Chip makers working on 200 mm wafers must strip photoresist after etching and implanting without charge damage to thin gate oxides. They need a single-wafer plasma asher with a load lock. Its front stands in the clean room's wall, where an operator loads standard 25-slot cassettes (slots 6.35 mm apart, the first at 25.4 mm). Everything else is serviced from the chase behind. It runs round the clock, recipes change from lot to lot, and stripping continues while a cassette is changed. Wafers must return cool enough for plastic cassettes.

The site supplies oxygen and nitrogen at 2 bar on ¼ in face seals, water at 20 °C, air at 6 bar, a 50 mm exhaust duct and two pumps with KF40 flanges. The machine is anchored against earthquakes.

The maker builds process equipment. It has machining, sheet-metal, welding, leak-test and clean assembly shops, and suppliers of castings, forgings, mouldings, glass, ceramics, coatings, circuit boards and automation parts.

| Target | Value |
|---|---|
| Volume | 60 a year |
| Factory cost | 90,000 US dollars at most |
| Cassettes loaded at once | 2 |
| Output, 1 µm of resist | 25 wafers an hour or more |
| Strip rate | 0.8 µm/min or more |
| Wafer temperature | 170 to 270 °C |
| Base pressure | 0.1 mbar or less |
| Length x width x height | 1750 x 1300 x 2050 mm at most |
| Mass without pumps | 650 kg at most |
| Supply | 208 V three-phase with neutral, 40 A |
| Cassette set-down height | 750 to 1000 mm |
| Powered closing force on a hand | 100 N at most |
| Stray radiation at 50 mm | 5 mW/cm² at most |

**Design reasoning**

**What the targets ask**

1. *Cycle.* 25 wafers an hour leave 144 s each. Stripping 1 µm at 0.8 µm/min takes 75 s, so the lock must vent and pump while the chamber strips. Each vessel gets its own pump line, with a door between them. The lock holds about 22 l; nitrogen at 38 l/min fills it in 22/38 min = 35 s.
2. *Loads.* Air presses on every vacuum lid and window with 0.1 MPa. A full cassette weighs 2.2 kg.

**Atoms without ions**

3. *Remote plasma.* Electrodes beside the wafer would be simplest, but ions would strike the gate oxides. The plasma burns in a 30 mm quartz tube above the chamber. A deflector blocks the straight path, and a baffle with 3 mm holes spreads the atoms. A radio-frequency coil would also work, but needs a generator and matching network. A 1.2 kW, 2450 MHz magnetron with transformer and doubler serves the cost aim better.
4. *Tuning and leakage.* A quarter wave in WR340 guide is 43.4 mm. The sliding short stands there with ±10 mm of travel, and three stubs are spaced by the same length. A choke guards the chamber side. Above the applicator is a 60 mm sleeve, mostly of 33 mm bore; empty, such a bore passes nothing below about 5.3 GHz. Plasma inside can defeat this; if tests show leakage, the sleeve needs a choke.

**Heat that follows the recipe**

5. *Lamps.* A hot plate changes temperature too slowly between lots. Heating a 53 g wafer by 250 K takes about 11 kJ. Seven 1 kW lamps do that in 8 s if a fifth of their power arrives. Six form a ring and one fills the centre.
6. *Current.* Three lamps (25 A) and the microwave branch (10 A, 30° apart) give 34 A on the fullest phase. A fourth lamp there would give 42 A.
7. *Lamp window.* Quartz 240 x 19 mm bears on a ring of 231 mm bore. Stress is 1.19 x 0.101 x (115.5/19)² = 4.4 MPa; I allow 7.

**The wafer's road**

8. *In line.* Side by side, lock and chamber would hide each other's inner flank from service. Chamber, lock and cassette bay therefore follow each other lengthwise, with removable panels along both sides.
9. *Two arms, one kit.* A linear slide in the lock would reach the chamber but not a cooling station at its side. Jointed arms with two 150 mm links reach both. Belts at 2:1 and 1:2 keep the blade straight. Both arms share drive and links; their blades and screws differ.
10. *Handover.* The exchange pins rest 3 mm below the lock arm and rise 65 mm, to 7 mm above the front blade's wafer plane. Welded bellows seal the lift rods, since sliding seals would shed particles. Air pushes each rod with about 50 N, so the cylinders have spring-applied rod locks.
11. *Doors.* Each swings 90° and shuts from the side that normally has the higher pressure, so air presses it home with about 1 kN. The hollow seal needs 0.28 N/mm x 545 mm = 153 N. At 50 mm from the shaft that is 7.6 N m, within the actuator's 10.
12. *Cassettes.* The operator sets them down facing the window; swivels turn them to the arm. From top position to the last slot is 39.4 + 24 x 6.35 = 192 mm, so the screw-driven indexers travel 200.
13. *Window.* Opening upward, the pane would cross the controls and could fall on a hand. It opens downward by 400 mm. At 3 bar a 25 mm cylinder lifts with 147 N; less 67 N of weight, 80 N remain.

**Carrying and enclosing it**

14. *Vessels.* Castings need patterns and may leak through pores. At 60 a year, lock and chamber are milled from 6061 blocks. Atomic oxygen meets mainly hard-anodised or polished 6061, quartz and FFKM.
15. *Frame.* Welded 25 mm S235 tube carries the machine. Two 25 x 50 x 2.5 beams span 928 mm under the process deck, whose load I estimate at 160 kg. If one beam took all of it at midspan, stress would be 364 N m / 4210 mm³ = 86 MPa (yield 235).
16. *Skin.* About 9 m² at 1.5 mm weighs 106 kg. At 3 mm the machine would reach 666 kg, so the sheet stays thin, and the large panels and the fascia get bonded ribs.
17. *Height.* The gas controllers stand upright in a box 770 mm high on the deck, which saves floor length.
18. *Guards.* The cassette bay has its own guard relay. Opening the window stops the indexers, front arm, swivels and outer door, while lock and chamber work on.

**How the shop makes it**

- Frame: sawn tube and laser-cut tabs, welded, then powder-coated as one.
- Skins: laser-cut DC01; the fascia is folded 304, polished, with bonded ribs because welds would mark it.
- Vessels and lids: milled, seal faces finished with the grooves, then anodised.
- Arms: milled links, turned pulleys, ground shafts and bearing seats.
- Pump lines: 304L tube bent on a mandrel, with welded flanges.
- Quartz: cut from drawn tube, rod or polished plate.
- Bought: magnetron, lamps, valves, flow controllers, gauges, motors, cylinders, bearings, seals, filter unit and switchgear. Two-position moves use air cylinders or air rotary actuators, which cost less than servo axes.

**Order of assembly**

1. Weld and coat the frame; fit levellers and earth lugs.
2. Fit transformers and doubler, then lower the cage.
3. Place pump lines and gas inlets.
4. Build lock, chamber, source and gas box on the deck; lower it, clamp the lines and fit the tunnel.
5. Fit front deck, partition, front arm, indexers and filter unit.
6. Fit ducts, both wired electrical plates and the window.
7. Lay the module harnesses; fit the wired fascia, service panel, upper rear panel and roofs.
8. Lay mains leads, shut the ducts, lay water hoses, close gas box and remaining panels.

**Check against the brief**

- Volume, 60 a year: not shown; no made piece needs a mould or casting pattern, but shop hours must be worked out.
- Cost: not costed yet; due before release. Magnetron, air drives, shared arms and cut sheet serve it.
- Two cassettes: met.
- Output, strip rate, wafer temperature: to be tested.
- Base pressure: to be tested; the aim is 0.05 mbar.
- Size: met, 1569 x 1146 x 1857 mm over handles, bulges and roof box.
- Mass: met by estimate, 560 kg; to be weighed.
- Supply: met, 34 A. That exceeds 80 % of 40 A, so sites that apply this rule to continuous loads have yet to agree.
- Set-down height: met, 866 mm.
- Closing force: met by calculation for a steady push, 80 N; the impact at 200 mm/s is to be tested.
- Stray radiation: to be tested.
- Charge damage: to be tested on gate oxides.
- Cool return: not shown; time on the lock's cooled plate must be worked out.
- Stripping during a cassette change: missed beyond the wafers in lock and chamber; each cassette needs a window, partition and guard circuit of its own, so that front arm, outer door and the other indexer can work on.
- Round the clock: no proof yet; wearing parts' lives must be found for 219,000 wafers a year.
- Earthquakes: the four feet's anchoring must be calculated once the buyer gives the site's acceleration.

Trade-offs and open points:

- There is no circulator, so a badly tuned load reflects power into the magnetron. It must be measured on all recipes; too much calls for a circulator.
- The raised chamber lift passes the lock arm's end with 2 mm to spare. The tolerances must be added up; if they exceed it, the lift's hoop must shrink.
- The tooling takes 200 mm wafers only.
- A few leads run 0.4 to 0.6 m untied, and still need ties.

design.py (build123d, millimetres) builds the pieces and their assembly, and ends with product, the parts list, where each made piece names the folder of its shop programs. Its other words: bodies: what moves as one, the first standing still; joins: how the copies of a body hold; joints: a tree, each at 0 in the pose drawn; stops: copies that meet at the end of a range; couples: gears, screws, belts and cables; springs: their two ends; order: each copy with the way it comes from, and how far; show: about six seconds of the product at work; window: a spring in windows of both bodies; yearly: how many are made in a year; spec: the ratings, loads, sizes and flows of such a product; drives: what moves each axis; tools: tool points with their payload; harnesses: wires and cables with their ends, holds and runs, cut to length. Part 1 of 10:

FILE: design.py
"""Load-locked downstream microwave plasma asher for 200 mm wafers.

x runs from the rear (0) to the mirror fascia, y across, z up from the floor.
Each module has its sizes, its pieces and a fit_...() function that puts them together in order.
"""

import itertools
import math
from collections import namedtuple
from contextlib import contextmanager

from build123d import *


# ---------------------------------------------------------------- main sizes
TUBE, TUBE_WALL, TUBE_R = 25, 2.5, 2.5  # one wall gives an M5 screw three turns, which yield at 4 kN: tighten to 2 N m
SHEET = 1.5
HALF_W = 508  # centre line to the frame's side
INNER_W = HALF_W - TUBE
FRAME_L = 1437
FRAME_Z0, FRAME_Z1 = 62, 1818
MID_X = 953  # rear face of the middle posts
BAY_X = MID_X + TUBE  # the cassette bay begins
FRONT_X = FRAME_L - TUBE  # rear face of the front posts
FASCIA_X = 1512
PAN_T = 5
PAN_Z = FRAME_Z0 + PAN_T

# The wafer's path, on the centre line
CHAMBER_X, LOCK_ARM_X, EXCHANGE_X, FRONT_ARM_X = 255, 675, 712, 1200
COOLING_Y = 300
DECK_Z, DECK_T = 735, 12  # top of the process deck
FRONT_DECK_Z, FRONT_DECK_T = 560, 10
FRONT_WAFER_Z, LOCK_WAFER_Z = 852, 840  # the wafer's underside on each blade
WAFER_D, WAFER_T = 200, 0.725

CLEAR = {3: 3.4, 4: 4.5, 5: 5.5, 6: 6.6, 8: 9}
COUNTERBORE = {3: 6.5, 4: 8, 5: 10, 6: 11, 8: 15}
PRESS = 0.02  # interference of a made pin in a made hole
BEARING_PRESS = 0.006  # and of a small ball bearing in its seat
PILOT_L, PILOT_PLAY = 2, 0.1  # spigots that centre one piece on the next
SPEED_CONTROLLER_L = 16  # from an air port to its tube

X, Y, Z = Vector(1, 0, 0), Vector(0, 1, 0), Vector(0, 0, 1)
XY, YZ = Plane.XY, Plane.YZ
XZ = Plane.XZ  # its normal is -y
CUT = Mode.SUBTRACT
CENTRE = [(0, 0)]

# Materials and finishes
WHITE = "#e6e7e2 paint"
FRAME_STEEL = ("mild steel S235", WHITE)
PANEL_STEEL = ("steel DC01", WHITE)
GALVANISED = ("galvanised steel DX51D", "zinc steel")
STAINLESS = ("stainless steel 304", "stainless steel")
MIRROR = ("stainless steel 304", "polished stainless steel")
VACUUM_STEEL = ("stainless steel 316L", "stainless steel")
BELLOWS_STEEL = ("stainless steel 17-4PH", "stainless steel")
SHAFT_STEEL = ("hardened shaft steel", "steel")
ALUMINIUM = ("aluminium 6061-T6", "aluminium")
BLACK_ALUMINIUM = ("aluminium 6061-T6", "black anodised aluminium")
DARK_PANEL = ("aluminium 5052-H32", "#4a4547 paint")
QUARTZ = ("quartz glass", "clear")
BRASS = ("brass C360", "brass")
PEEK = ("PEEK", "#b9a88c plastic")


# ---------------------------------------------------------------- features, for use inside BuildPart
def block(u0, u1, v0, v1, w0, w1, r=0, on=XY, mode=Mode.ADD):
    """A rectangle on a plane, with corners of radius r, extruded from w0 to w1."""
    with BuildSketch(on.offset(min(w0, w1))) as sketch:
        with Locations(((u0 + u1) / 2, (v0 + v1) / 2)):
            if r:
                RectangleRounded(abs(u1 - u0), abs(v1 - v0), r)
            else:
                Rectangle(abs(u1 - u0), abs(v1 - v0))
    extrude(sketch.sketch, abs(w1 - w0), dir=on.z_dir, mode=mode)


def plate(length, width, w0, w1, r=0, at=CENTRE, on=XY, mode=Mode.ADD):
    """Rectangles about the given points, extruded from w0 to w1."""
    with BuildSketch(on.offset(min(w0, w1))) as sketch:
        with Locations(*at):
            if r:
                RectangleRounded(length, width, r)
            else:
                Rectangle(length, width)
    extrude(sketch.sketch, abs(w1 - w0), dir=on.z_dir, mode=mode)


def disc(d, w0, w1, at=CENTRE, on=XY, mode=Mode.ADD):
    """Circles about the given points, extruded from w0 to w1."""
    with BuildSketch(on.offset(min(w0, w1))) as sketch:
        with Locations(*at):
            Circle(d / 2)
    extrude(sketch.sketch, abs(w1 - w0), dir=on.z_dir, mode=mode)


def holes(d, w0, w1, at=CENTRE, on=XY):
    disc(d, w0, w1, at, on, CUT)


def countersunk(size, w0, top, at=CENTRE, on=XY):
    """Clearance holes from w0 up to the face at top, countersunk for ISO 10642."""
    with Locations(on.offset(top)):
        with Locations(*at):
            CounterSinkHole(CLEAR[size] / 2, 1.12 * size, top - w0, 90)


def hexagon(flats, w0, w1, on=XY, mode=Mode.ADD):
    with BuildSketch(on.offset(w0)) as sketch:
        RegularPolygon(flats / 2, 6, major_radius=False)
    extrude(sketch.sketch, w1 - w0, dir=on.z_dir, mode=mode)


def outline(points, on=XY, r=0, grow=0):
    """A closed polygon with corners of radius r, grown all round."""
    with BuildSketch(on) as sketch:
        with BuildLine():
            Polyline(*points, close=True)
        make_face()
        if r:
            fillet(sketch.vertices(), r)
        if grow:
            offset(amount=grow)
    return sketch.sketch


def prism(points, w0, w1, r=0, grow=0, on=XY, mode=Mode.ADD):
    extrude(outline(points, on.offset(w0), r, grow), w1 - w0, dir=on.z_dir, mode=mode)


def turned(profile, on=XY, mode=Mode.ADD):
    """A profile of (radius, height) revolved about a plane's normal."""
    section = Plane(on.origin, on.x_dir, -on.y_dir)
    revolve(outline(profile, section), Axis(on.origin, on.z_dir), mode=mode)


def pilot(d, on):
    """A spigot with a lead-in, for a recess of diameter d, on the face whose outward normal is the plane's."""
    r = (d - PILOT_PLAY) / 2
    turned([(0, 0), (r, 0), (r, PILOT_L - 0.5), (r - 0.5, PILOT_L), (0, PILOT_L)], on)


def speed_controllers(at, on, knob):
    """Meter-out speed controllers in an air actuator's ports, on the face on: the tube leaves in line, the needle with its lock nut and knob stands across."""
    plate(11, 11, 0, 11, 2, at, on)
    disc(9, 0, SPEED_CONTROLLER_L, at, on)
    for u, v in at:
        turned([(0, 5), (4, 5), (4, 8), (2, 8), (2, 11), (3.5, 11), (3.5, 16), (0, 16)], Plane(on.from_local_coords((u, v, 5.5)), on.z_dir, knob))


def lobes(r0, r1, span, w0, w1, mode=Mode.ADD):
    """Two circles, at x = 0 and x = span, joined by their tangents: a link or a belt."""
    c = (r0 - r1) / span
    s = math.sqrt(1 - c * c)
    with BuildSketch(XY.offset(w0)) as sketch:
        with BuildLine():
            ThreePointArc((r0 * c, r0 * s), (-r0, 0), (r0 * c, -r0 * s))
            Line((r0 * c, -r0 * s), (span + r1 * c, -r1 * s))
            ThreePointArc((span + r1 * c, -r1 * s), (span + r1, 0), (span + r1 * c, r1 * s))
            Line((span + r1 * c, r1 * s), (r0 * c, r0 * s))
        make_face()
    extrude(sketch.sketch, w1 - w0, dir=Z, mode=mode)


def flange(middle, out, length, leg, t, up=Z, angle=90, ear=0, flare=0, r=None):
    """A sheet flange of inside radius r, else t. middle: where the bend starts, on the sheet's outer face; leg: the straight part.
    The leg is wider than the bend by ear at each end, and by ear + flare at its tip."""
    middle, along, a, r = Vector(middle), up.cross(out), math.radians(angle), r or t
    root = outline([(-length / 2, 0), (length / 2, 0), (length / 2, t), (-length / 2, t)], Plane(middle, along, out))
    revolve(root, Axis(middle + up * (r + t), -along), angle)
    normal = out * math.sin(a) - up * math.cos(a)
    near, far = length / 2 + ear, length / 2 + ear + flare
    prism([(-near, 0), (near, 0), (far, leg), (-far, leg)], r, r + t, on=Plane(middle + up * (r + t), along, normal))


def rectangle(length, width):
    """Corner points, anticlockwise about the origin: an outline or a hole pattern."""
    return [(-length / 2, -width / 2), (length / 2, -width / 2), (length / 2, width / 2), (-length / 2, width / 2)]


def circle(d, count, start=0):
    turns = [math.radians(start + 360 * k / count) for k in range(count)]
    return [(d / 2 * math.cos(a), d / 2 * math.sin(a)) for a in turns]


def grid(pitch_u, pitch_v, count_u, count_v):
    return [((i - (count_u - 1) / 2) * pitch_u, (k - (count_v - 1) / 2) * pitch_v) for i in range(count_u) for k in range(count_v)]


def moved(points, du, dv):
    return [(u + du, v + dv) for u, v in points]


# Face seals: the groove squeezes the cord by 22 % and is filled to 75 or 80 %; the ring lies on its inner wall, as vacuum pulls it
GROOVE_DEPTH, GROOVE_WIDTH = {2: 1.55, 3: 2.35, 4: 3.1, 5: 3.9}, {2: 2.7, 3: 4, 4: 5}


def ring_groove(d, cord, on):
    """The groove for an O-ring of mean diameter d, in the face whose outward normal is the plane's."""
    r0, r1, depth = (d - cord) / 2, (d - cord) / 2 + GROOVE_WIDTH[cord], GROOVE_DEPTH[cord]
    turned([(r0, 0), (r0, -depth), (r1, -depth), (r1, 0)], on, CUT)


def loop_groove(points, r, cord, on, grow=0):
    """The same along a polygon with round corners."""
    floor, inner = on.offset(-GROOVE_DEPTH[cord]), grow - cord / 2
    band = outline(points, floor, r, inner + GROOVE_WIDTH[cord]) - outline(points, floor, r, inner)
    extrude(band, GROOVE_DEPTH[cord], dir=on.z_dir, mode=CUT)


def loop_seal(points, r, cord, grow=0):
    """An O-ring as it lies in such a groove, with the sealed face at z = 0."""
    path = outline(points, XY.offset(-GROOVE_DEPTH[cord] / 2), r, grow).face().outer_wire()
    with BuildPart() as part:
        with BuildSketch(Plane(path @ 0, Z, path % 0)):
            Circle(cord / 2)
        sweep(path=path)
    return part.part


def face(x=0, y=0, z=0, out=Z, across=None):
    """The plane of a face at a point: its normal points out, its first axis across."""
    return Plane((x, y, z), across or (Y if abs(out.X) > 0.9 else X), out)


def place(x=0, y=0, z=0, out=Z, across=None):
    return face(x, y, z, out, across).location


# ---------------------------------------------------------------- the parts list and the order of assembly
PIECES, PLACES, BODIES, STEPS = {}, {}, {"frame": []}, [[]]
JOINS, JOINTS, STOPS, COUPLES, DRIVES, SPRINGS, TOOLS, MATES, STAGES = [], [], [], [], [], [], [], [], {}
ZERO = Location()


def thread(d, start, end, male=False, pitch=None):
    coarse = {3: 0.5, 4: 0.7, 5: 0.8, 6: 1, 8: 1.25, 10: 1.5, 12: 1.75, 16: 2}
    return {"male": male, "d": d, "pitch": pitch or coarse[d], "from": list(start), "to": list(end)}


def tapped(d, w0, w1, at=CENTRE, on=XY, male=False, pitch=None):
    return [thread(d, on.from_local_coords((u, v, w0)), on.from_local_coords((u, v, w1)), male, pitch) for u, v in at]


def made(stuff, *names, **more):
    for name in names:
        PIECES[name] = {"folder": name.lower().replace(" ", "_"), "material": stuff[0], "finish": stuff[1], **more}


def bought(name, sold_as, finish, material, grams, **more):
    PIECES[name] = {"bought": sold_as, "finish": finish, "material": material, "grams": grams, **more}


def point(frame, x=0, y=0, z=0):
    return [round(v, 4) for v in (frame * Pos(x, y, z)).position]


def heading(frame, way):
    return [round(v, 6) for v in (frame * Pos(way)).position - frame.position]


def copy(name, where, body="frame"):
    """One more copy of a piece; gives its name."""
    PLACES.setdefault(name, []).append(where)
    BODIES.setdefault(body, []).append(f"{name}-{len(PLACES[name])}")
    return BODIES[body][-1]


def copies(name, piece):
    piece = with_sockets(name, piece) if name in PORTS else piece
    return [where * piece for where in PLACES[name]]


def step(names, where=ZERO, way=Z, travel=None, **more):
    """A step of the order: the copies come from the side way, as seen in where; from outside the frame, or the bench, unless travel is given."""
    STEPS[-1].append({"put": list(names), **(more or {"from": heading(where, way), "travel": travel or (500 if STEPS[1:] else 1900)})})


def stage(name):
    """Names the last step, for the harnesses that are laid after it."""
    STAGES[name] = STEPS[-1][-1]["put"][0]


def put(name, where, way=Z, body="frame", joins=(), **more):
    """A copy in a step of its own; way is in the piece's coordinates; joins: (other copy, kind), ..."""
    new = copy(name, where, body)
    step([new], where, way, **more)
    JOINS.extend([new, other, kind] for other, kind in joins)
    return new


def put_all(name, where, at, w=0, way=Z, body="frame", joins=(), **more):
    """Copies at points of one plane, in one step."""
    new = [copy(name, where * Pos(u, v, w), body) for u, v in at]
    step(new, where, way, **more)
    JOINS.extend([one, other, kind] for one in new for other, kind in joins)
    return new


@contextmanager
def group(name, where=ZERO, way=Z, **more):
    """What is put inside is built on the bench, and goes in as one."""
    STEPS.append([])
    yield
    steps = STEPS.pop()
    STEPS[-1].append({"group": name, "steps": steps})
    step(["@" + name], where, way, **more)


def joint(name, kind, on, moves, where, axis=Z, **more):
    JOINTS.append({"name": name, "type": kind, "on": on, "moves": moves, "at": point(where), "axis": heading(where, axis), **more})


def drive(name, by, rated, peak, speed, **more):
    DRIVES.append({"joint": name, "by": list(by), "rated": rated, "peak": peak, "speed": speed, **more})


def unit(fixed, moving, where, bodies, way=Z, turn=ZERO):
    """A bought unit with a part that moves, in one step."""
    pair = [copy(fixed, where, bodies[0]), copy(moving, where * turn, bodies[1])]
    step(pair, where, way)
    return pair


# ---------------------------------------------------------------- standard parts
STANDARDS = {"Cap screw": "ISO4762", "Button screw": "ISO7380", "Flat screw": "ISO10642", "Set screw": "ISO4026",
             "Hex bolt": "ISO4017", "Nut": "ISO4032", "Thin nut": "ISO4035", "Dome nut": "DIN1587", "Standoff": "STANDOFF"}
CAP_HEAD = {3: 5.5, 4: 7, 5: 8.5, 6: 10, 8: 13}
KEY = {3: 2.5, 4: 3, 5: 4, 6: 5, 8: 6}
SMALL_KEY = {3: 2, 4: 2.5, 5: 3, 6: 4, 8: 5}
BEARINGS = {"608": (8, 22, 7), "688AC": (8, 16, 5), "6803": (17, 26, 5), "6007": (35, 62, 14)}
LOCK_NUTS = {6: (10, 12, 14.5, 5), 8: (12, 14, 17, 6.5)}  # for bearings: collar, flats, outside, height
FLIP = Rot(180, 0, 0)


def fasten(name, where, at=CENTRE, w=0, body="frame", under=False, way=Z, joins=(), **more):
    """Screws or nuts that bear on the plane w of where, from above or from under it. In air, those on what moves take threadlocker."""
    kind, _, size = name.removeprefix("Vented ").rpartition(" ")
    sold_as = f"{STANDARDS[kind.capitalize()]} {size}" + (" vented" if name.startswith("Vented") else "")
    PIECES[name] = {"bought": sold_as, "finish": "stainless steel", "material": "stainless steel 304"}
    places = [where * Pos(u, v, w) * (FLIP if under else ZERO) for u, v in at]
    new = [copy(name, one, body) for one in places]
    step(new, places[0], way, 40 if kind.lower().endswith("nut") else int(size.partition("x")[2]) + 10, **more)
    JOINS.extend([one, other, how] for one in new for other, how in joins)
    return new


def bearing(size, where, bodies, shaft, housing, way=Z):
    """Both rings in one step; bodies: the shaft's, then the housing's."""
    names = [f"Bearing {size} {ring} ring" for ring in ("inner", "outer")]
    for name in names:
        PIECES.setdefault(name, {"bought": f"BEARING {size}"})
    rings = unit(*names, where, bodies, way)
    JOINS.extend([ring, seat, "press"] for ring, seat in zip(rings, (shaft, housing)) if seat)
    return rings


def o_ring(d, cord, where, body="frame", rubber="FKM", sunk=None, way=Z):
    """An O-ring of mean diameter d in the groove of the face where."""
    name = f"O-ring {d - cord:g}x{cord:g}"
    PIECES[name] = {"bought": f"ORING {d - cord:g}x{cord:g}", "material": f"rubber {rubber}"}
    return put(name, where * Pos(0, 0, -(GROOVE_DEPTH[cord] / 2 if sunk is None else sunk)), way, body)


def socket(flats, top, depth):
    with BuildSketch(XY.offset(top - depth)) as sketch:
        RegularPolygon(flats / 2, 6, major_radius=False)
    extrude(sketch.sketch, depth, mode=CUT)


def shank(d, length):
    lead = min(0.12 * d, 0.6)
    return [(0, -length), (d / 2 - lead, -length), (d / 2, lead - length)]


def make_cap_screw(d, length):
    r = CAP_HEAD[d] / 2
    with BuildPart() as part:
        turned([*shank(d, length), (d / 2, 0), (r, 0), (r, 0.9 * d), (0.9 * r, d), (0, d)])
        socket(KEY[d], d, 0.55 * d)
    return part.part


def make_button_screw(d, length):
    with BuildPart() as part:
        with BuildSketch(XZ):
            with BuildLine():
                Polyline((0.38 * d, 0.55 * d), (0, 0.55 * d), *shank(d, length), (d / 2, 0), (0.95 * d, 0), (0.95 * d, 0.08 * d))
                RadiusArc((0.95 * d, 0.08 * d), (0.38 * d, 0.55 * d), -1.2 * d)
            make_face()
        revolve()
        socket(SMALL_KEY[d], 0.55 * d, 0.35 * d)
    return part.part


def make_flat_screw(d, length):
    with BuildPart() as part:
        turned([*shank(d, length), (d / 2, -0.62 * d), (1.12 * d, 0), (0, 0)])
        socket(SMALL_KEY[d], 0, 0.44 * d)
    return part.part


def make_hex_bolt(length):
    """ISO 4017, M5."""
    with BuildPart() as part:
        turned([*shank(5, length), (2.5, 0), (0, 0)])
        hexagon(8, 0, 3.5)
    return part.part


def make_vented_screw(make_screw, d, length):
    """Drilled along its axis, so that a blind hole in vacuum is pumped out."""
    with BuildPart() as part:
        add(make_screw(d, length))
        holes(0.3 * d, -length, d)
    return part.part


def make_set_screw(d, length):
    with BuildPart() as part:
        turned([*shank(d, length), (d / 2, 0), (0, 0)])
        socket(d / 2, 0, 0.39 * length)
    return part.part


def make_nut(d, flats, height):
    with BuildPart() as part:
        hexagon(flats, 0, height)
        holes(d, 0, height)
    return part.part


def make_dome_nut():
    with BuildPart() as part:
        disc(12.3, 6.4, 16)
        fillet(part.edges().sort_by(Axis.Z)[-1], 5.9)
        hexagon(13, 0, 6.4)
        holes(8, 0, 9.6)
    return part.part


def make_lock_nut(d):
    """Its collar bears on the inner ring alone."""
    collar, flats, outside, height = LOCK_NUTS[d]
    with BuildPart() as part:
        turned([(d / 2, 0), (collar / 2, 0), (collar / 2, 1), (outside / 2, 1), (outside / 2, height), (d / 2, height)])
        plate(flats, flats, 0, height, mode=Mode.INTERSECT)
    return part.part


def make_sleeve(outside, bore, length):
    """Standoffs, buffers, bushings and bellows."""
    with BuildPart() as part:
        disc(outside, 0, length)
        if bore:
            holes(bore, 0, length)
    return part.part


def make_bearing_ring(size, ring):
    bore, outside, width = BEARINGS[size]
    race = bore + 0.32 * (outside - bore)
    return make_sleeve(race, bore, width) if ring == "inner" else make_sleeve(outside, race + 0.6, width)


def make_o_ring(bore, cord):
    with BuildPart() as part:
        Torus((bore + cord) / 2, cord / 2)
    return part.part


def pillar(d, length, tap, depth):
    """A round bar, tapped at both ends."""
    with BuildPart() as part:
        disc(d, 0, length)
        chamfer(part.edges().filter_by(GeomType.CIRCLE), 0.5)
        holes(tap, 0, depth)
        holes(tap, length - depth, length)
    return part.part


# ================================================================ frame
LONG_RAIL_Z = 809  # undersides of the rails between the side panels
SHORT_RAIL_Z = (549, 1217)
BOTTOM_Z, TOP_Z = FRAME_Z0 + TUBE, FRAME_Z1 - TUBE  # the openings' lower and upper ends
BEAM_H = 50
BEAM_Z = DECK_Z - DECK_T - BEAM_H
DECK_BEAM_Y = (-232, 420)
DECK_SCREW_X = (60, 295, 845)
SERVICE_RAIL_Z = 305
BEARER_Z = FRONT_DECK_Z - FRONT_DECK_T - TUBE
HEADER_RAIL_Z = 1140
SHELF_RAIL_Z = 1217
DOOR_RAIL_Z = (195, 775, SHELF_RAIL_Z)
BEARER_HOLE_Y = (-436, 0, 436)
WINDOW_ROD_Y = 460
HOLDER_PITCH, RODLESS_PITCH = 30, 46
FASCIA_SCREW_X, FASCIA_SCREW_Z = 1425, [224 + 358 * k for k in range(5)]
SILL_SCREW_X, SILL_SCREW_Z = (41, 99, 722, 1341, 1399), 72
ANCHOR_PITCH = SILL_SCREW_X[1] - SILL_SCREW_X[0]
EARTH_Z = 391
TAB_W, TAB_L, TAB_T, TAB_SPINE = 25, 24, 4, 8
SCREW_INSET = 14  # from the frame to the panel screws
PANEL_GAP = 2
FOOT_X = (203, 1241)  # the upright cheek of each foot
FOOT_DEPTH, SOLE_L, SOLE_T, SOLE_R, CHEEK_T = 80, 126, 16, 8, 8
TOE_T, TOE_REACH, TOE_Z = 22, 150, 26
BRACE_T, BRACE_RUN, BRACE_ANGLE, BRACE_CUT = 6, 84, 23, 60
LEVELLERS = [(x, side * (HALF_W - FOOT_DEPTH - 28)) for x in (100, 1366) for side in (-1, 1)]
PLATE_POST_X, PLATE_POST_Y, POWER_POST_TOP = (140, 840), 345, 1100  # the power posts carry the magnetron's leads up
TIE_POSTS = {"rear": (160, -80), "lock": (700, -180), "arm": (1137, 120), "left": (1299, -470), "right": (1299, 470)}  # short rails on end hold harnesses over the pan
POSTS = {"power": ("Power post-1", PLATE_POST_X[0], -PLATE_POST_Y - TUBE / 2)}
WATER_LANE_Y, WATER_TIE_X, TIE_SLOT = 230, (420, 690), (8, 5)  # the water's supply is tied to the pan, beside the cage
LUG_SIZE, LUG_T, LUG_EYE = 90, 6, 22
SWITCH_TAB_T, SWITCH_INSET, SWITCH_SETBACK = 2, 17, 12
PANEL_SWITCH_D, PANEL_SWITCH_L = 12, 36  # M12x1
WINDOW_SENSOR_Y, WINDOW_SENSOR_D, WINDOW_SENSOR_L = 100, 12, 80
SWITCH_BODY = (14, 36)


def tube_section(width, height, w0, w1):
    """Rectangular tube along x."""
    plate(width, height, w0, w1, TUBE_R, on=YZ)
    plate(width - 2 * TUBE_WALL, height - 2 * TUBE_WALL, w0, w1, on=YZ, mode=CUT)


def mitred_tube(length):
    """Square tube along x, long on its upper side and mitred at both ends."""
    tube_section(TUBE, TUBE, 0, length)
    h = TUBE / 2
    prism([(0, h), (TUBE, -h), (length - TUBE, -h), (length, h)], -TUBE, TUBE, on=XZ, mode=Mode.INTERSECT)


def plain_tube(length):
    with BuildPart() as part:
        tube_section(TUBE, TUBE, 0, length)
    return part.part


def make_top_rail():
    with BuildPart() as part:
        mitred_tube(FRAME_L)
    return part.part


def make_bottom_rail():
    with BuildPart() as part:
        mitred_tube(FRAME_L)
        holes(5, -TUBE, TUBE, [(x, FRAME_Z0 + TUBE / 2 - SILL_SCREW_Z) for x in SILL_SCREW_X], XZ)
    return part.part


def make_rear_post():
    with BuildPart() as part:
        mitred_tube(FRAME_Z1 - FRAME_Z0)
        holes(CLEAR[8], -TUBE, TUBE, [(EARTH_Z - FRAME_Z0, 0)])
    return part.part


def make_front_post():
    with BuildPart() as part:
        mitred_tube(FRAME_Z1 - FRAME_Z0)
        holes(5, -TUBE, TUBE, [(z - FRAME_Z0, FASCIA_SCREW_X - FRONT_X - TUBE / 2) for z in FASCIA_SCREW_Z], XZ)
    return part.part


def make_middle_post():
    return plain_tube(TOP_Z - BOTTOM_Z)


def make_long_rail():
    return plain_tube(MID_X - TUBE)


def make_short_rail():
    return plain_tube(FRONT_X - BAY_X)


def make_cross_tube():
    with BuildPart() as part:
        tube_section(TUBE, TUBE, -INNER_W, INNER_W)
    return part.part


def make_bearer():
    with BuildPart() as part:
        tube_section(TUBE, TUBE, -INNER_W, INNER_W)
        holes(5, 0, TUBE, [(y, 0) for y in BEARER_HOLE_Y])
    return part.part


def make_deck_bearer():
    with BuildPart() as part:
        add(make_bearer())
        holes(5, -TUBE, 0, grid(2 * FRONT_DUCT_Y, 0, 2, 1))
    return part.part


def make_window_rail():
    spots = [side * WINDOW_ROD_Y + k * HOLDER_PITCH / 2 for side in (-1, 1) for k in (-1, 1)] + [-RODLESS_PITCH / 2, RODLESS_PITCH / 2]
    with BuildPart() as part:
        tube_section(TUBE, TUBE, -INNER_W, INNER_W)
        holes(5, 0, TUBE, [(y, 0) for y in BEARER_HOLE_Y])
        holes(5, -TUBE, TUBE, [(y, 0) for y in spots], XZ)  # tapped through both walls, for fully threaded bolts
        holes(WINDOW_SENSOR_D + 0.5, -TUBE, TUBE, [(WINDOW_SENSOR_Y, 0)], XZ)
    return part.part


def make_cross_beam():
    with BuildPart() as part:
        tube_section(TUBE, BEAM_H, -INNER_W, INNER_W)
        holes(5, 0, TUBE, [(y, 0) for y in BEARER_HOLE_Y], XZ)
    return part.part


def make_deck_beam():
    with BuildPart() as part:
        tube_section(TUBE, BEAM_H, 0, MID_X - TUBE)
        holes(5, 0, BEAM_H, [(x - TUBE, 0) for x in DECK_SCREW_X])
        holes(5, -BEAM_H, 0, [(x - TUBE, 0) for x in (*ROW_DUCT_SCREW_X, DUCT_X)])
    return part.part


def plate_post(top, plate_top):
    with BuildPart() as part:
        tube_section(TUBE, TUBE, 0, top - PAN_Z)
        holes(5, 0, TUBE, [(z - PAN_Z, 0) for z in gear_screw_heights(plate_top)])
    return part.part


def make_plate_post():
    return plate_post(CONTROL_TOP, CONTROL_TOP)


def make_power_post():
    return plate_post(POWER_POST_TOP, POWER_TOP)


def make_lifting_lug():
    """A gusset in each upper corner, with an eye for a shackle"""
    with BuildPart() as part:
        prism([(8, 0), (LUG_SIZE, 0), (LUG_SIZE, 25), (25, LUG_SIZE), (0, LUG_SIZE), (0, 8)], -LUG_T / 2, LUG_T / 2)
        holes(LUG_EYE, -LUG_T, LUG_T, [(40, 40)])
    return part.part


def make_switch_tab():
    with BuildPart() as part:
        block(-SWITCH_INSET, 13, -26, 26, -SWITCH_TAB_T, 0)
        fillet(part.edges().filter_by(Axis.Z).group_by(Axis.X)[-1], 4)
        plate(SWITCH_BODY[0] + 0.3, SWITCH_BODY[1] + 0.3, -SWITCH_TAB_T, 0, mode=CUT)
    return part.part


def make_cover_switch():
    """Snaps into its tab; the cover holds the plunger in."""
    width, length = SWITCH_BODY
    with BuildPart() as part:
        disc(8, 0, SWITCH_SETBACK)
        fillet(part.edges().sort_by(Axis.Z)[-1], 3)
        plate(width + 4, length + 6, 0, 3, 1)
        plate(width, length, -28, 0)
        for k in (-1, 1):  # barbs
            prism([(k * length / 2, -SWITCH_TAB_T), (k * (length / 2 + 0.7), -SWITCH_TAB_T), (k * length / 2, -10)], -4, 4, on=YZ)
        plate(width, 2, -20, -1, 0, grid(0, length - 4.4, 1, 2), mode=CUT)
    return part.part


def make_panel_switch():
    """Screws into a tab strip from behind; the panel holds the plunger in."""
    with BuildPart() as part:
        turned([(0, -PANEL_SWITCH_L), (7.5, -PANEL_SWITCH_L), (7.5, 0), (PANEL_SWITCH_D / 2, 0), (PANEL_SWITCH_D / 2, TAB_T - 1), (3, TAB_T - 1), (2.5, TAB_T), (0, TAB_T)])
        hexagon(16, -PANEL_SWITCH_L + 6, 0)
    return part.part


def make_earth_lug():
    with BuildPart() as part:
        lobes(8, 4, 16, 0, SHEET)
        disc(8, 14, 28, [(0, 4.5)], YZ)
        holes(8.4, 0, SHEET)
    return part.part


def make_floor_pan():
    with BuildPart() as part:
        block(TUBE, FRONT_X, -INNER_W, INNER_W, 0, PAN_T)
        plate(16, 180, 0, PAN_T, 6, moved(grid(40, 240, 7, 3), 1190, 0), mode=CUT)  # the clean air's way out
        plate(10, 160, 0, PAN_T, 4, moved(grid(25, 200, 8, 3), 810, 0), mode=CUT)  # cooling air inlet
        plate(*TIE_SLOT, 0, PAN_T, 2, [spot for x in WATER_TIE_X for spot in moved(grid(0, 14, 1, 2), x, WATER_LANE_Y)], mode=CUT)
        holes(18, 0, PAN_T, LEVELLERS)
        for size, spots in pan_screws():
            holes(size, 0, PAN_T, spots)
    return part.part


def make_panel_tab():
    with BuildPart() as part:
        block(-SCREW_INSET, TAB_L - SCREW_INSET, -TAB_W / 2, TAB_W / 2, -TAB_T, 0)
        fillet(part.edges().filter_by(Axis.Z).group_by(Axis.X)[-1], 4)
        holes(5, -TAB_T, 0)
    return part.part


def tab_strip(name):
    """The tabs along one edge of a panel, cut as one on a spine that also backs the panel's gap; one more takes the panel's switch"""
    row = max(PANELS[name][1:], key=len)
    middle = sum(row) / len(row)
    spots = {5: [(0, v - middle) for v in row]}
    if name in PANEL_SWITCHES:
        edge, v = PANEL_SWITCHES[name]
        spots[PANEL_SWITCH_D] = [(0, v - middle if edge in (0, 3) else middle - v)]
    with BuildPart() as part:
        block(-SCREW_INSET, TAB_SPINE - SCREW_INSET, row[0] - middle, row[-1] - middle, -TAB_T, 0)
        plate(TAB_L, TAB_W, -TAB_T, 0, 0, moved(sum(spots.values(), []), TAB_L / 2 - SCREW_INSET, 0))
        fillet(part.edges().filter_by(Axis.Z).group_by(Axis.X)[-1], 4)
        if name == "Lower side panel":  # the spine goes round the earth lug
            block(-SCREW_INSET, TAB_L - SCREW_INSET, EARTH_Z - middle - 20, EARTH_Z - middle + 20, -TAB_T, 0)
            plate(TAB_L, TAB_L, -TAB_T, 0, 2, [(-SCREW_INSET, EARTH_Z - middle)], mode=CUT)
        for d, at in spots.items():
            holes(d, -TAB_T, 0, at)
    return part.part


def make_upper_side_strip():
    return tab_strip("Upper side panel")


def make_lower_side_strip():
    return tab_strip("Lower side panel")


def make_filter_strip():
    return tab_strip("Filter panel")


def make_bulge_frame_strip():
    return tab_strip("Bulge frame")


def make_indexer_strip():
    return tab_strip("Indexer panel")


def make_service_strip():
    return tab_strip("Service panel")


def make_lower_rear_strip():
    return tab_strip("Lower rear panel")


def foot_bar(profile):
    """A bar of a foot; x runs from the cheek's inner face toward the machine's end."""
    with BuildPart() as part:
        prism(profile, -FOOT_DEPTH / 2, FOOT_DEPTH / 2, on=XZ)
    return part.part


def make_foot_sole():
    with BuildPart() as part:
        prism([(0, 0), (SOLE_L, 0), (SOLE_L + SOLE_T, SOLE_T), (0, SOLE_T)], -FOOT_DEPTH / 2, FOOT_DEPTH / 2, on=XZ)
        fillet(part.edges().filter_by(Axis.Y).group_by(Axis.Z)[0].sort_by(Axis.X)[0], SOLE_R)
        holes(14, 0, SOLE_T, [(SOLE_L - 32, 0)])  # floor anchor
    return part.part


def make_foot_cheek():
    return foot_bar([(0, SOLE_T), (CHEEK_T, SOLE_T), (CHEEK_T, FRAME_Z0), (0, FRAME_Z0)])


def make_foot_toe():
    return foot_bar([(SOLE_L - 2, SOLE_T), (SOLE_L + SOLE_T, SOLE_T), (TOE_REACH, TOE_Z), (SOLE_L + 2, FRAME_Z0), (SOLE_L + 2 - TOE_T, FRAME_Z0)])


def make_foot_brace():
    """Flat bar along x. Its upper end is sawn at 60 degrees and the weld fills the wedge"""
    slope = math.radians(BRACE_ANGLE)
    heel = BRACE_RUN / math.cos(slope) - BRACE_T / math.tan(slope)
    return foot_bar([(0, 0), (heel + BRACE_T * math.tan(math.radians(BRACE_CUT)), 0), (heel, BRACE_T), (BRACE_T * math.tan(slope), BRACE_T)])


def make_leveller():
    with BuildPart() as part:
        turned([(0, 0), (22, 0), (22, 5), (10, 14), (8, 14), (8, 100), (0, 100)])
        hexagon(22, 14, 24)
        hexagon(24, FRAME_Z0 - 8, FRAME_Z0)  # its lock nut, tight under the pan, is drawn in one with it
    return part.part


made(FRAME_STEEL, "Top rail", "Bottom rail", "Rear post", "Front post", "Middle post", "Long rail", "Short rail", "Cross tube", "Bearer",
     "Deck bearer", "Window rail", "Cross beam", "Deck beam", "Plate post", "Power post", "Floor pan", "Panel tab", "Switch tab", "Lifting lug",
     "Foot sole", "Foot cheek", "Foot toe", "Foot brace")
bought("Cover switch", "snap-in door interlock switch, positive opening, 24 V 5 A", "black plastic", "PA6 V0", 14)
bought("Panel switch", "plunger interlock switch M12x1, positive opening, 24 V 5 A", "black plastic", "PA6 V0", 16, threads=tapped(PANEL_SWITCH_D, 0, TAB_T - 1, male=True, pitch=1))
bought("Earth lug", "crimp ring terminal M8, 10 to 16 mm2, tinned", "tin", "copper", 6)
bought("Leveller", "levelling foot M16 x 100, pad 44, with lock nut", "zinc steel", "steel", 280, threads=tapped(16, FRAME_Z0, 100, male=True))
bought("Weld nut", "DIN 929 weld nut M16", WHITE, "mild steel S235", 28, threads=tapped(16, 0, 13))

# Panels: the opening (u0, u1, v0, v1), and the screws along its left, right, lower and upper edge
SIDE_PANELS = {
    "Upper side panel": ((TUBE, MID_X, LONG_RAIL_Z + TUBE, TOP_Z), (873, 1313.5, 1754), (873, 1313.5, 1754), (489,), (489,)),
    "Lower side panel": ((TUBE, MID_X, BOTTOM_Z, LONG_RAIL_Z), (101, 448, 795), (101, 448, 795), (489,), (489,)),
    "Filter panel": ((BAY_X, FRONT_X, SHORT_RAIL_Z[1] + TUBE, TOP_Z), (1257, 1776), (1257, 1776), (), ()),
    "Bulge frame": ((BAY_X, FRONT_X, SHORT_RAIL_Z[0] + TUBE, SHORT_RAIL_Z[1]), (612, 892, 1172), (612, 892, 1172), (), ()),
    "Indexer panel": ((BAY_X, FRONT_X, BOTTOM_Z, SHORT_RAIL_Z[0]), (125, 507), (125, 507), (), ()),
}
SERVICE_SCREWS = (-440, -220, 0, 220, 440)  # along both long edges: a pull of 100 N on the mains plug bends the sheet by 1 mm
REAR_PANELS = {
    "Service panel": ((-INNER_W, INNER_W, BOTTOM_Z, SERVICE_RAIL_Z), (), (), SERVICE_SCREWS, SERVICE_SCREWS),
    "Lower rear panel": ((-INNER_W, INNER_W, SERVICE_RAIL_Z + TUBE, BEAM_Z), (360, 640), (360, 640), (), ()),
    "Upper rear panel": ((-INNER_W, INNER_W, BEAM_Z + BEAM_H, TOP_Z), (817.5, 1258, 1698.5), (817.5, 1258, 1698.5), (), ()),
}
ROOF_PANELS = {
    "Rear roof": ((TUBE, MID_X, -INNER_W, INNER_W), (), (), (180, 527, 874), (180, 527, 874)),
    "Front roof": ((BAY_X, FRONT_X, -INNER_W, INNER_W), (), (), (1055, 1335), (1055, 1335)),
}
PANELS = {**SIDE_PANELS, **REAR_PANELS, **ROOF_PANELS}
TAB_STRIPS = {name: name.removesuffix(" panel") + " strip" for name in PANELS}
TURNED_STRIPS = {"Upper rear panel": "Upper side strip", "Rear roof": "Lower side strip", "Front roof": "Lower rear strip"}  # the same pieces, turned over
TAB_STRIPS |= TURNED_STRIPS
made(FRAME_STEEL, *TAB_STRIPS.values())
# Each panel that opens on high voltage, heat or motion holds a switch in: its edge
PANEL_SWITCHES = {"Upper side panel": (1, 960), "Lower side panel": (1, 640), "Bulge frame": (0, 750), "Indexer panel": (0, 300),
                  "Lower rear panel": (0, 500), "Upper rear panel": (0, 904.5), "Rear roof": (2, 335)}
SWITCH_SEATS = {name: [] for name in PANEL_SWITCHES}
# Planes of the panels' outer faces, normals outward
SIDE_FACES = {-1: place(0, -HALF_W, 0, -Y), 1: place(0, HALF_W, 0, Y)}
REAR_FACE = place(0, 0, 0, -X, -Y)
ROOF_FACE = place(0, 0, FRAME_Z1)


def on_edge(panel, edge, along):
    """A point of the screw line on an edge: 0 left, 1 right, 2 lower, 3 upper."""
    across = panel[0][edge] + SCREW_INSET * (-1) ** edge
    return (across, along) if edge < 2 else (along, across)


def panel_screws(panel):
    return [on_edge(panel, edge, along) for edge, row in enumerate(panel[1:]) for along in row]


def fit_tabs(name, where, members, hand=1):
    """Tabs and tab strips, MIG-welded to the members round an opening (left, right, lower, upper); on the far side (hand -1) they are turned over."""
    seat, tabs = where * (Pos(0, 0, -SHEET) if hand > 0 else Pos(0, 0, -SHEET - TAB_T) * FLIP), []
    for edge, row in enumerate(PANELS[name][1:]):
        if row:
            spot = Pos(*on_edge(PANELS[name], edge, sum(row) / len(row))) * Rot(0, 0, (0, 180, 90, -90)[edge])
            if name in TURNED_STRIPS:
                spot *= Pos(0, 0, -TAB_T) * FLIP
            tabs.append(copy(TAB_STRIPS[name] if row[1:] else "Panel tab", seat * spot))
            JOINS.append([tabs[-1], members[edge], "weld"])
    step(tabs, where)
    if name in PANEL_SWITCHES:
        u, v = on_edge(PANELS[name], *PANEL_SWITCHES[name])
        SWITCH_SEATS[name].append(where * Pos(u, hand * v, -SHEET - TAB_T))


def fit_frame():
    def weld(name, where, way, *others):
        new = copy(name, where)
        step([new], way=way)
        JOINS.extend([new, other, "weld"] for other in others)
        return new

    h = TUBE / 2
    pan = put("Floor pan", Pos(0, 0, FRAME_Z0))
    put_all("Weld nut", ZERO, LEVELLERS, PAN_Z, joins=[(pan, "weld")])
    bottom, rear, middle, front, top = {}, {}, {}, {}, {}
    for side in (-1, 1):
        y, out = side * (HALF_W - h), Y * side
        bottom[side] = weld("Bottom rail", place(0, y, FRAME_Z0 + h, -Z), out, pan)
        rear[side] = weld("Rear post", place(h, y, FRAME_Z0, -X, Z), out, bottom[side])
        front[side] = weld("Front post", place(FRONT_X + h, y, FRAME_Z0, X, Z), out, bottom[side])
        middle[side] = weld("Middle post", place(MID_X + h, y, BOTTOM_Z, X, Z), out, bottom[side])
        top[side] = weld("Top rail", place(0, y, TOP_Z + h), Z, rear[side], middle[side], front[side])
        rail = weld("Long rail", place(TUBE, y, LONG_RAIL_Z + h), out, rear[side], middle[side])
        low, high = (weld("Short rail", place(BAY_X, y, z + h), out, middle[side], front[side]) for z in SHORT_RAIL_Z)
        for x, way, post in ((TUBE, X, rear), (FRONT_X, -X, front)):
            weld("Lifting lug", place(x, side * (INNER_W + 8), TOP_Z, way.cross(-Z), way), out, post[side], top[side])
        wide, narrow = (rear[side], middle[side]), (middle[side], front[side])
        rims = [(*wide, rail, top[side]), (*wide, bottom[side], rail), (*narrow, high, top[side]), (*narrow, low, high), (*narrow, bottom[side], low)]
        for name, members in zip(SIDE_PANELS, rims):
            fit_tabs(name, SIDE_FACES[side], members, -side)
        for x, way in zip(FOOT_X, (-X, X)):
            foot = place(x, side * (HALF_W - FOOT_DEPTH / 2), 0, Z, way)
            cheek, toe = (weld(name, foot, -Z, bottom[side], pan) for name in ("Foot cheek", "Foot toe"))
            weld("Foot brace", foot * place(0, 0, FRAME_Z0 - BRACE_RUN * math.tan(math.radians(BRACE_ANGLE)), Z, -X) * Rot(0, -BRACE_ANGLE, 0), out, cheek, bottom[side])
            weld("Foot sole", foot, -Z, cheek, toe)

    def across(name, x, z, ends, height=TUBE, out=Z):
        return weld(name, place(x + h, 0, z + height / 2, out, Y), Z, *ends.values())

    service = [across("Cross tube", 0, z, rear) for z in (FRAME_Z0, SERVICE_RAIL_Z)]
    JOINS.append([service[0], pan, "weld"])
    JOINS.append([across("Cross tube", MID_X, PAN_Z, bottom), pan, "weld"])
    across("Deck bearer", MID_X, BEARER_Z, middle)
    beams = [across("Cross beam", 0, BEAM_Z, rear, BEAM_H), across("Cross beam", MID_X, BEAM_Z, middle, BEAM_H)]
    across("Bearer", 0, TOP_Z, rear, out=X)
    across("Bearer", MID_X, HEADER_RAIL_Z, middle, out=X)
    across("Bearer", MID_X, SHELF_RAIL_Z, middle)
    across("Bearer", MID_X, TOP_Z, top, out=X)
    JOINS.append([across("Cross tube", FRONT_X, FRAME_Z0, front), pan, "weld"])
    across("Window rail", FRONT_X, DOOR_RAIL_Z[0], front)
    across("Deck bearer", FRONT_X, BEARER_Z, front)
    for z in DOOR_RAIL_Z[1:]:
        across("Window rail", FRONT_X, z, front)
    across("Cross tube", FRONT_X, TOP_Z, front)
    for side, name in ((-1, "Power post"), (1, "Plate post")):
        for x in PLATE_POST_X:
            weld(name, place(x, side * (PLATE_POST_Y + h), PAN_Z, Y * side, Z), Z, pan)
    for name, (x, y) in TIE_POSTS.items():
        POSTS[name] = (weld("Short rail", place(x, y, PAN_Z, X, Z), Z, pan), x, y)
    weld("Switch tab", CAGE * place(CAGE_L / 2 + SWITCH_SETBACK, -140, SWITCH_INSET, -X, Z), Z, pan)
    for y in DECK_BEAM_Y:
        weld("Deck beam", place(TUBE, y, BEAM_Z + BEAM_H / 2), Z, *beams)
    for name in REAR_PANELS:
        fit_tabs(name, REAR_FACE, (rear[1], rear[-1], *service))
    for name in ROOF_PANELS:
        fit_tabs(name, ROOF_FACE, (None, None, top[-1], top[1]))
    put_all("Leveller", ZERO, LEVELLERS, way=-Z)
    earth = [(side * (HALF_W - h), EARTH_Z) for side in (-1, 1)]
    for y, z in earth:
        put("Earth lug", place(TUBE, y, z, X, Y * -math.copysign(1, y)), path=[[3, 0, 0], [0, -math.copysign(60, y), 0]])
        fasten("Cap screw M8x35", REAR_FACE, [(-y, z)], -TUBE - SHEET, under=True, path=[[70, 0, 0], [0, math.copysign(100, y), 0]])
    fasten("Dome nut M8", REAR_FACE, earth)
    put("Cover switch", PLACES["Switch tab"][0], joins=[("Switch tab-1", "snap")], travel=60)
    for seat in sum(SWITCH_SEATS.values(), []):
        put("Panel switch", seat, -Z, travel=60)

# ================================================================ panels
PULL_X, PULL_Z = (251, 727), 1469
PULL_L, PULL_H, PULL_DEPTH, PULL_RIM = 143, 36, 24, 3
BULGE_X, BULGE_Z = 1195, 894
BULGE_L, BULGE_H, BULGE_DEPTH, BULGE_ANGLE = 374, 588, 65, 60
SKIN_BEND_R = 3  # inside the folds of the hoods and the fascia
BOX_X, BOX_Y, BOX_SIZE, BOX_H = 1184, -428, 102, 37
BOX_LID_SCREWS, BOX_SCREWS = rectangle(36, BOX_SIZE - 16), grid(60, 0, 2, 1)
BOX_STRIP_X, BOX_STRIP_Z, BOX_CABLE_D, BOX_CABLES = 38, 26, 5.7, grid(0, 9, 1, 2)  # its terminal strip, and the two cables in its bush
FAN_AT, FAN_SIZE, FAN_DEPTH, FAN_BORE, FAN_SCREWS = [(-300, 1640), (300, 1640)], 120, 38, 114, rectangle(105, 105)[::2]
REAR_DISPLAY_AT, REAR_STOP_AT = (0, 1400), (300, 1400)
REAR_DISPLAY_SCREWS, REAR_DISPLAY_RECESS = rectangle(284, 204), (118, 130, -18, 18, -45, -8)  # its socket stands back, to pass the cut-out
FORELINE_Z, GAS_Y = 200, 336
GAS_INLETS, WATER_PORTS, AIR_PORT, MAINS_PORT = [(-GAS_Y, 262), (-GAS_Y, 138)], [(-190, 200), (-110, 200)], (-410, 200), (220, 200)
MAINS_INLET_D, MAINS_INLET_FLAT, BULKHEAD_HOLE, BULKHEAD_TIPS = 63, 30, 14.5, (-22.7, 22)
ISOLATOR_AT, ISOLATOR_SIZE, ISOLATOR_DEPTH, ISOLATOR_SCREWS = (95, 200), 72, 70, rectangle(54, 54)[::2]
WATER_UNIT_L = 56
SERVICE_EARTH_AT = (420, 170)  # the panel carries inlet and isolator, so it has an earth stud of its own
STIFFENER_L, STIFFENER_W, STIFFENER_H, STIFFENER_BRIM = 800, 36, 14, 12


def flat_panel(panel):
    """A flush panel about its own middle, its outer face at z = 0; gives the plane that takes the whole face's coordinates."""
    u0, u1, v0, v1 = panel[0]
    u, v = middle_of(panel)
    plate(u1 - u0 - 2 * PANEL_GAP, v1 - v0 - 2 * PANEL_GAP, -SHEET, 0, 2)
    holes(6, -SHEET, 0, moved(panel_screws(panel), -u, -v))
    return Plane((-u, -v, 0))


def middle_of(panel):
    u0, u1, v0, v1 = panel[0]
    return (u0 + u1) / 2, (v0 + v1) / 2


def make_upper_side_panel():
    with BuildPart() as part:
        on = flat_panel(SIDE_PANELS["Upper side panel"])
        plate(PULL_L - 2 * PULL_RIM + 0.4, PULL_H - 2 * PULL_RIM + 0.4, -SHEET, 0, 0, [(x, PULL_Z) for x in PULL_X], on, CUT)
    return part.part


def make_lower_side_panel():
    with BuildPart() as part:
        flat_panel(SIDE_PANELS["Lower side panel"])
    return part.part


def make_filter_panel():
    with BuildPart() as part:
        flat_panel(SIDE_PANELS["Filter panel"])
    return part.part


def make_indexer_panel():
    with BuildPart() as part:
        flat_panel(SIDE_PANELS["Indexer panel"])
    return part.part


def make_bulge_frame():
    with BuildPart() as part:
        on = flat_panel(SIDE_PANELS["Bulge frame"])
        plate(BULGE_L - 6, BULGE_H - 6, -SHEET, 0, 2, [(BULGE_X, BULGE_Z)], on, CUT)
    return part.part


def make_bulge_hood():
    """Its face lies on z = 0; the four sides are folded up, and their corners welded and ground."""
    a, r = math.radians(BULGE_ANGLE), SKIN_BEND_R
    leg = (BULGE_DEPTH - SHEET - r * (1 - math.cos(a))) / math.sin(a)
    run = (r + SHEET) * math.sin(a) + leg * math.cos(a)
    length, height = BULGE_L - 2 * run, BULGE_H - 2 * run
    with BuildPart() as part:
        plate(length, height, 0, SHEET)
        for out, half, span in ((X, length, height), (-X, length, height), (Y, height, length), (-Y, height, length)):
            flange(out * half / 2, out, span, leg, SHEET, angle=BULGE_ANGLE, ear=r * math.sin(a) - 0.2, flare=leg * math.cos(a), r=r)
    return part.part


def make_stiffener():
    """A top-hat rib, bonded behind each large panel; its crown lies on z = 0"""
    half, bend = STIFFENER_W / 2, 2 * SHEET
    with BuildPart() as part:
        plate(STIFFENER_L, STIFFENER_W - 2 * bend, 0, SHEET)
        for out in (Y, -Y):
            flange(out * (half - bend), out, STIFFENER_L, STIFFENER_H - 2 * bend, SHEET)
            flange(out * (half - SHEET) + Z * (STIFFENER_H - bend), Z, STIFFENER_L, STIFFENER_BRIM, SHEET, out)
    return part.part


def make_pull():
    length, height = PULL_L - 2 * PULL_RIM, PULL_H - 2 * PULL_RIM
    with BuildPart() as part:
        plate(PULL_L, PULL_H, 0, 2, 1.5)
        plate(length, height, -PULL_DEPTH, 0, 1)
        for k in (-1, 1):  # barbs
            prism([(k * height / 2, -SHEET), (k * (height / 2 + 0.7), -SHEET), (k * height / 2, -7)], -20, 20, on=YZ)
        plate(length - 3, height - 3, 1.5 - PULL_DEPTH, 2, 1, mode=CUT)
    return part.part


def make_service_panel():
    with BuildPart() as part:
        on = flat_panel(REAR_PANELS["Service panel"])
        holes(60, -SHEET, 0, [(-y, FORELINE_Z) for y in FORELINE_Y], on)
        holes(BULKHEAD_HOLE, -SHEET, 0, [*GAS_INLETS, *WATER_PORTS, AIR_PORT], on)
        holes(MAINS_INLET_D + 0.5, -SHEET, 0, [MAINS_PORT], on)
        plate(30, 4, -SHEET, 0, 0, moved([MAINS_PORT], 0, MAINS_INLET_FLAT + 2.25), on)  # a flat keeps the inlet from turning
        holes(12, -SHEET, 0, [ISOLATOR_AT], on)
        holes(CLEAR[8], -SHEET, 0, [SERVICE_EARTH_AT], on)
        holes(CLEAR[4], -SHEET, 0, moved(ISOLATOR_SCREWS, *ISOLATOR_AT), on)
    return part.part


def make_lower_rear_panel():
    with BuildPart() as part:
        flat_panel(REAR_PANELS["Lower rear panel"])
        plate(170, 10, -SHEET, 0, 4, grid(190, 26, 3, 7), mode=CUT)
    return part.part


def make_upper_rear_panel():
    with BuildPart() as part:
        on = flat_panel(REAR_PANELS["Upper rear panel"])
        for at in FAN_AT:
            plate(90, 10, -SHEET, 0, 4, moved(grid(0, 14, 1, 7), *at), on, CUT)
            holes(CLEAR[4], -SHEET, 0, moved(FAN_SCREWS, *at), on)
        plate(262, 182, -SHEET, 0, 1, [REAR_DISPLAY_AT], on, CUT)
        holes(CLEAR[4], -SHEET, 0, moved(REAR_DISPLAY_SCREWS, *REAR_DISPLAY_AT), on)
        holes(22.4, -SHEET, 0, [REAR_STOP_AT], on)
    return part.part


def make_rear_roof():
    with BuildPart() as part:
        on = flat_panel(ROOF_PANELS["Rear roof"])
        holes(EXHAUST_D + 4, -SHEET, 0, [tuple(point(EXHAUST)[:2])], on)
    return part.part


def make_front_roof():
    with BuildPart() as part:
        on = flat_panel(ROOF_PANELS["Front roof"])
        plate(10, 200, -SHEET, 0, 4, grid(20, 220, 16, 3), mode=CUT)  # the filter unit's intake
        holes(22, -SHEET, 0, [(BOX_X, BOX_Y)], on)
        holes(CLEAR[4], -SHEET, 0, moved(BOX_SCREWS, BOX_X, BOX_Y), on)
    return part.part


def make_junction_box():
    with BuildPart() as part:
        plate(BOX_SIZE, BOX_SIZE, 0, BOX_H - SHEET, 5)
        plate(BOX_SIZE - 2 * SHEET, BOX_SIZE - 2 * SHEET, SHEET, BOX_H, 3.5, mode=CUT)
        plate(14, 14, BOX_H - SHEET - 3, BOX_H - SHEET, 0, BOX_LID_SCREWS)
        holes(4, BOX_H - 6, BOX_H, BOX_LID_SCREWS)
        plate(2.5, 2 * SHEET, BOX_H - 9, BOX_H - 3, 0, rectangle(32, BOX_SIZE), mode=CUT)  # pierced slits under the rim
        block(BOX_STRIP_X, BOX_STRIP_X + 10, -25, 25, SHEET, BOX_STRIP_Z + 5)
        holes(28, 0, SHEET)  # 3/4 in knockout
        holes(CLEAR[4], 0, SHEET, BOX_SCREWS)
    return part.part


def make_junction_lid():
    with BuildPart() as part:
        plate(BOX_SIZE, BOX_SIZE, 0, SHEET, 5)
        holes(CLEAR[4], 0, SHEET, BOX_LID_SCREWS)
    return part.part


def impeller(d, depth, on=XY, blades=7):
    """Hub, blades and finger guard of a bought fan, in a bore of diameter d that opens at depth."""
    disc(0.45 * d, 0, depth, on=on)
    for k in range(blades):
        block(0.18 * d, 0.47 * d, -0.45 * depth, 0.45 * depth, -0.5, 0.5, on=Plane(on.location * Pos(0, 0, depth / 2) * Rot(0, 0, 360 * k / blades) * Rot(40, 0, 0)))
    for r in range(round(0.225 * d) + 7, round(d / 2) - 3, 8):
        turned([(r - 1, depth - 2), (r + 1, depth - 2), (r + 1, depth), (r - 1, depth)], on)
    for size in ((d + 2, 4), (4, d + 2)):
        plate(*size, depth - 2, depth, on=on)


def make_fan():
    with BuildPart() as part:
        plate(FAN_SIZE, FAN_SIZE, 0, FAN_DEPTH, 6)
        holes(FAN_BORE, 0, FAN_DEPTH)
        impeller(FAN_BORE, FAN_DEPTH)
        holes(4, 0, FAN_DEPTH, FAN_SCREWS)
    return part.part


def face_seal_ends(w0, w1, on=XY):
    """A bored stem with a face seal 1/4 male at each end."""
    nose = [(7.145, 4.8), (6.1, 4.8), (6.1, 0.4), (4.6, 0.4), (4.1, 0), (3.75, 0), (3.25, 0.4), (0, 0.4)]
    turned([(r, w1 - z) for r, z in nose] + [(r, w0 + z) for r, z in nose[::-1]], on)
    holes(4.6, w0, w1, on=on)


def face_seal_threads(w0, w1, on=XY):
    return [one for tip, way in ((w0, 1), (w1, -1)) for one in tapped(14.29, tip + 4.8 * way, tip + 15.7 * way, on=on, male=True, pitch=1.411)]


def make_gas_bulkhead():
    """The hexagon bears on z = 0 from behind."""
    with BuildPart() as part:
        hexagon(19.05, -7, 0)
        face_seal_ends(*BULKHEAD_TIPS)
    return part.part


def make_bulkhead_union():
    with BuildPart() as part:
        hexagon(19, -7, 0)
        disc(14, -22, 20)
        holes(7, -22, 20)
    return part.part


def make_tube_nut():
    """Screws on a union that ends at z = 0."""
    with BuildPart() as part:
        hexagon(17, -10, 3)
        holes(14, -10, 0)
        holes(8.2, 0, 3)
    return part.part


def make_mains_inlet():
    with BuildPart() as part:
        turned([(0, -40), (26, -40), (MAINS_INLET_D / 2, -30), (MAINS_INLET_D / 2, 0), (39, 0), (38, 3), (27, 3), (27, -26), (0, -26)])
        disc(6, -26, -4, circle(34, 5))
        block(-20, 20, MAINS_INLET_FLAT, 40, -40, 0, mode=CUT)
    return part.part


def make_isolator():
    """Behind the panel, whose inner face is z = 0."""
    with BuildPart() as part:
        plate(ISOLATOR_SIZE, ISOLATOR_SIZE, -ISOLATOR_DEPTH, 0, 4)
        plate(6, 6, 0, 14)
        holes(4, -10, 0, ISOLATOR_SCREWS)
    return part.part


def make_isolator_handle():
    """Its knob takes two padlocks, and is drawn in one with its plate"""
    with BuildPart() as part:
        plate(ISOLATOR_SIZE, ISOLATOR_SIZE, 0, 4, 6)
        turned([(0, 4), (29, 4), (27, 14), (0, 14)])
        plate(12, 54, 14, 30, 5)
        holes(7, -6, 6, moved(grid(30, 0, 2, 1), 0, 22), YZ)
        plate(6.2, 6.2, 0, 13, mode=CUT)
        holes(CLEAR[4], 0, 4, ISOLATOR_SCREWS)
    return part.part


def water_unit(width, height):
    """Screws on a union that ends at z = 0; width and height are those of its coil or contact housing."""
    with BuildPart() as part:
        hexagon(22, -10, 42)
        disc(12, 42, WATER_UNIT_L)
        block(-width / 2, width / 2, 0, height, 4, 36, 2)
        holes(7, 0, WATER_UNIT_L)
        holes(14, -10, 0)
    return part.part


def make_flow_switch():
    return water_unit(18, 34)


def make_water_valve():
    return water_unit(30, 50)


made(PANEL_STEEL, *SIDE_PANELS, *REAR_PANELS, *ROOF_PANELS, "Bulge hood", "Stiffener")
bought("Pull", "snap-in recessed pull 143 x 36", "black plastic", "ABS", 24)
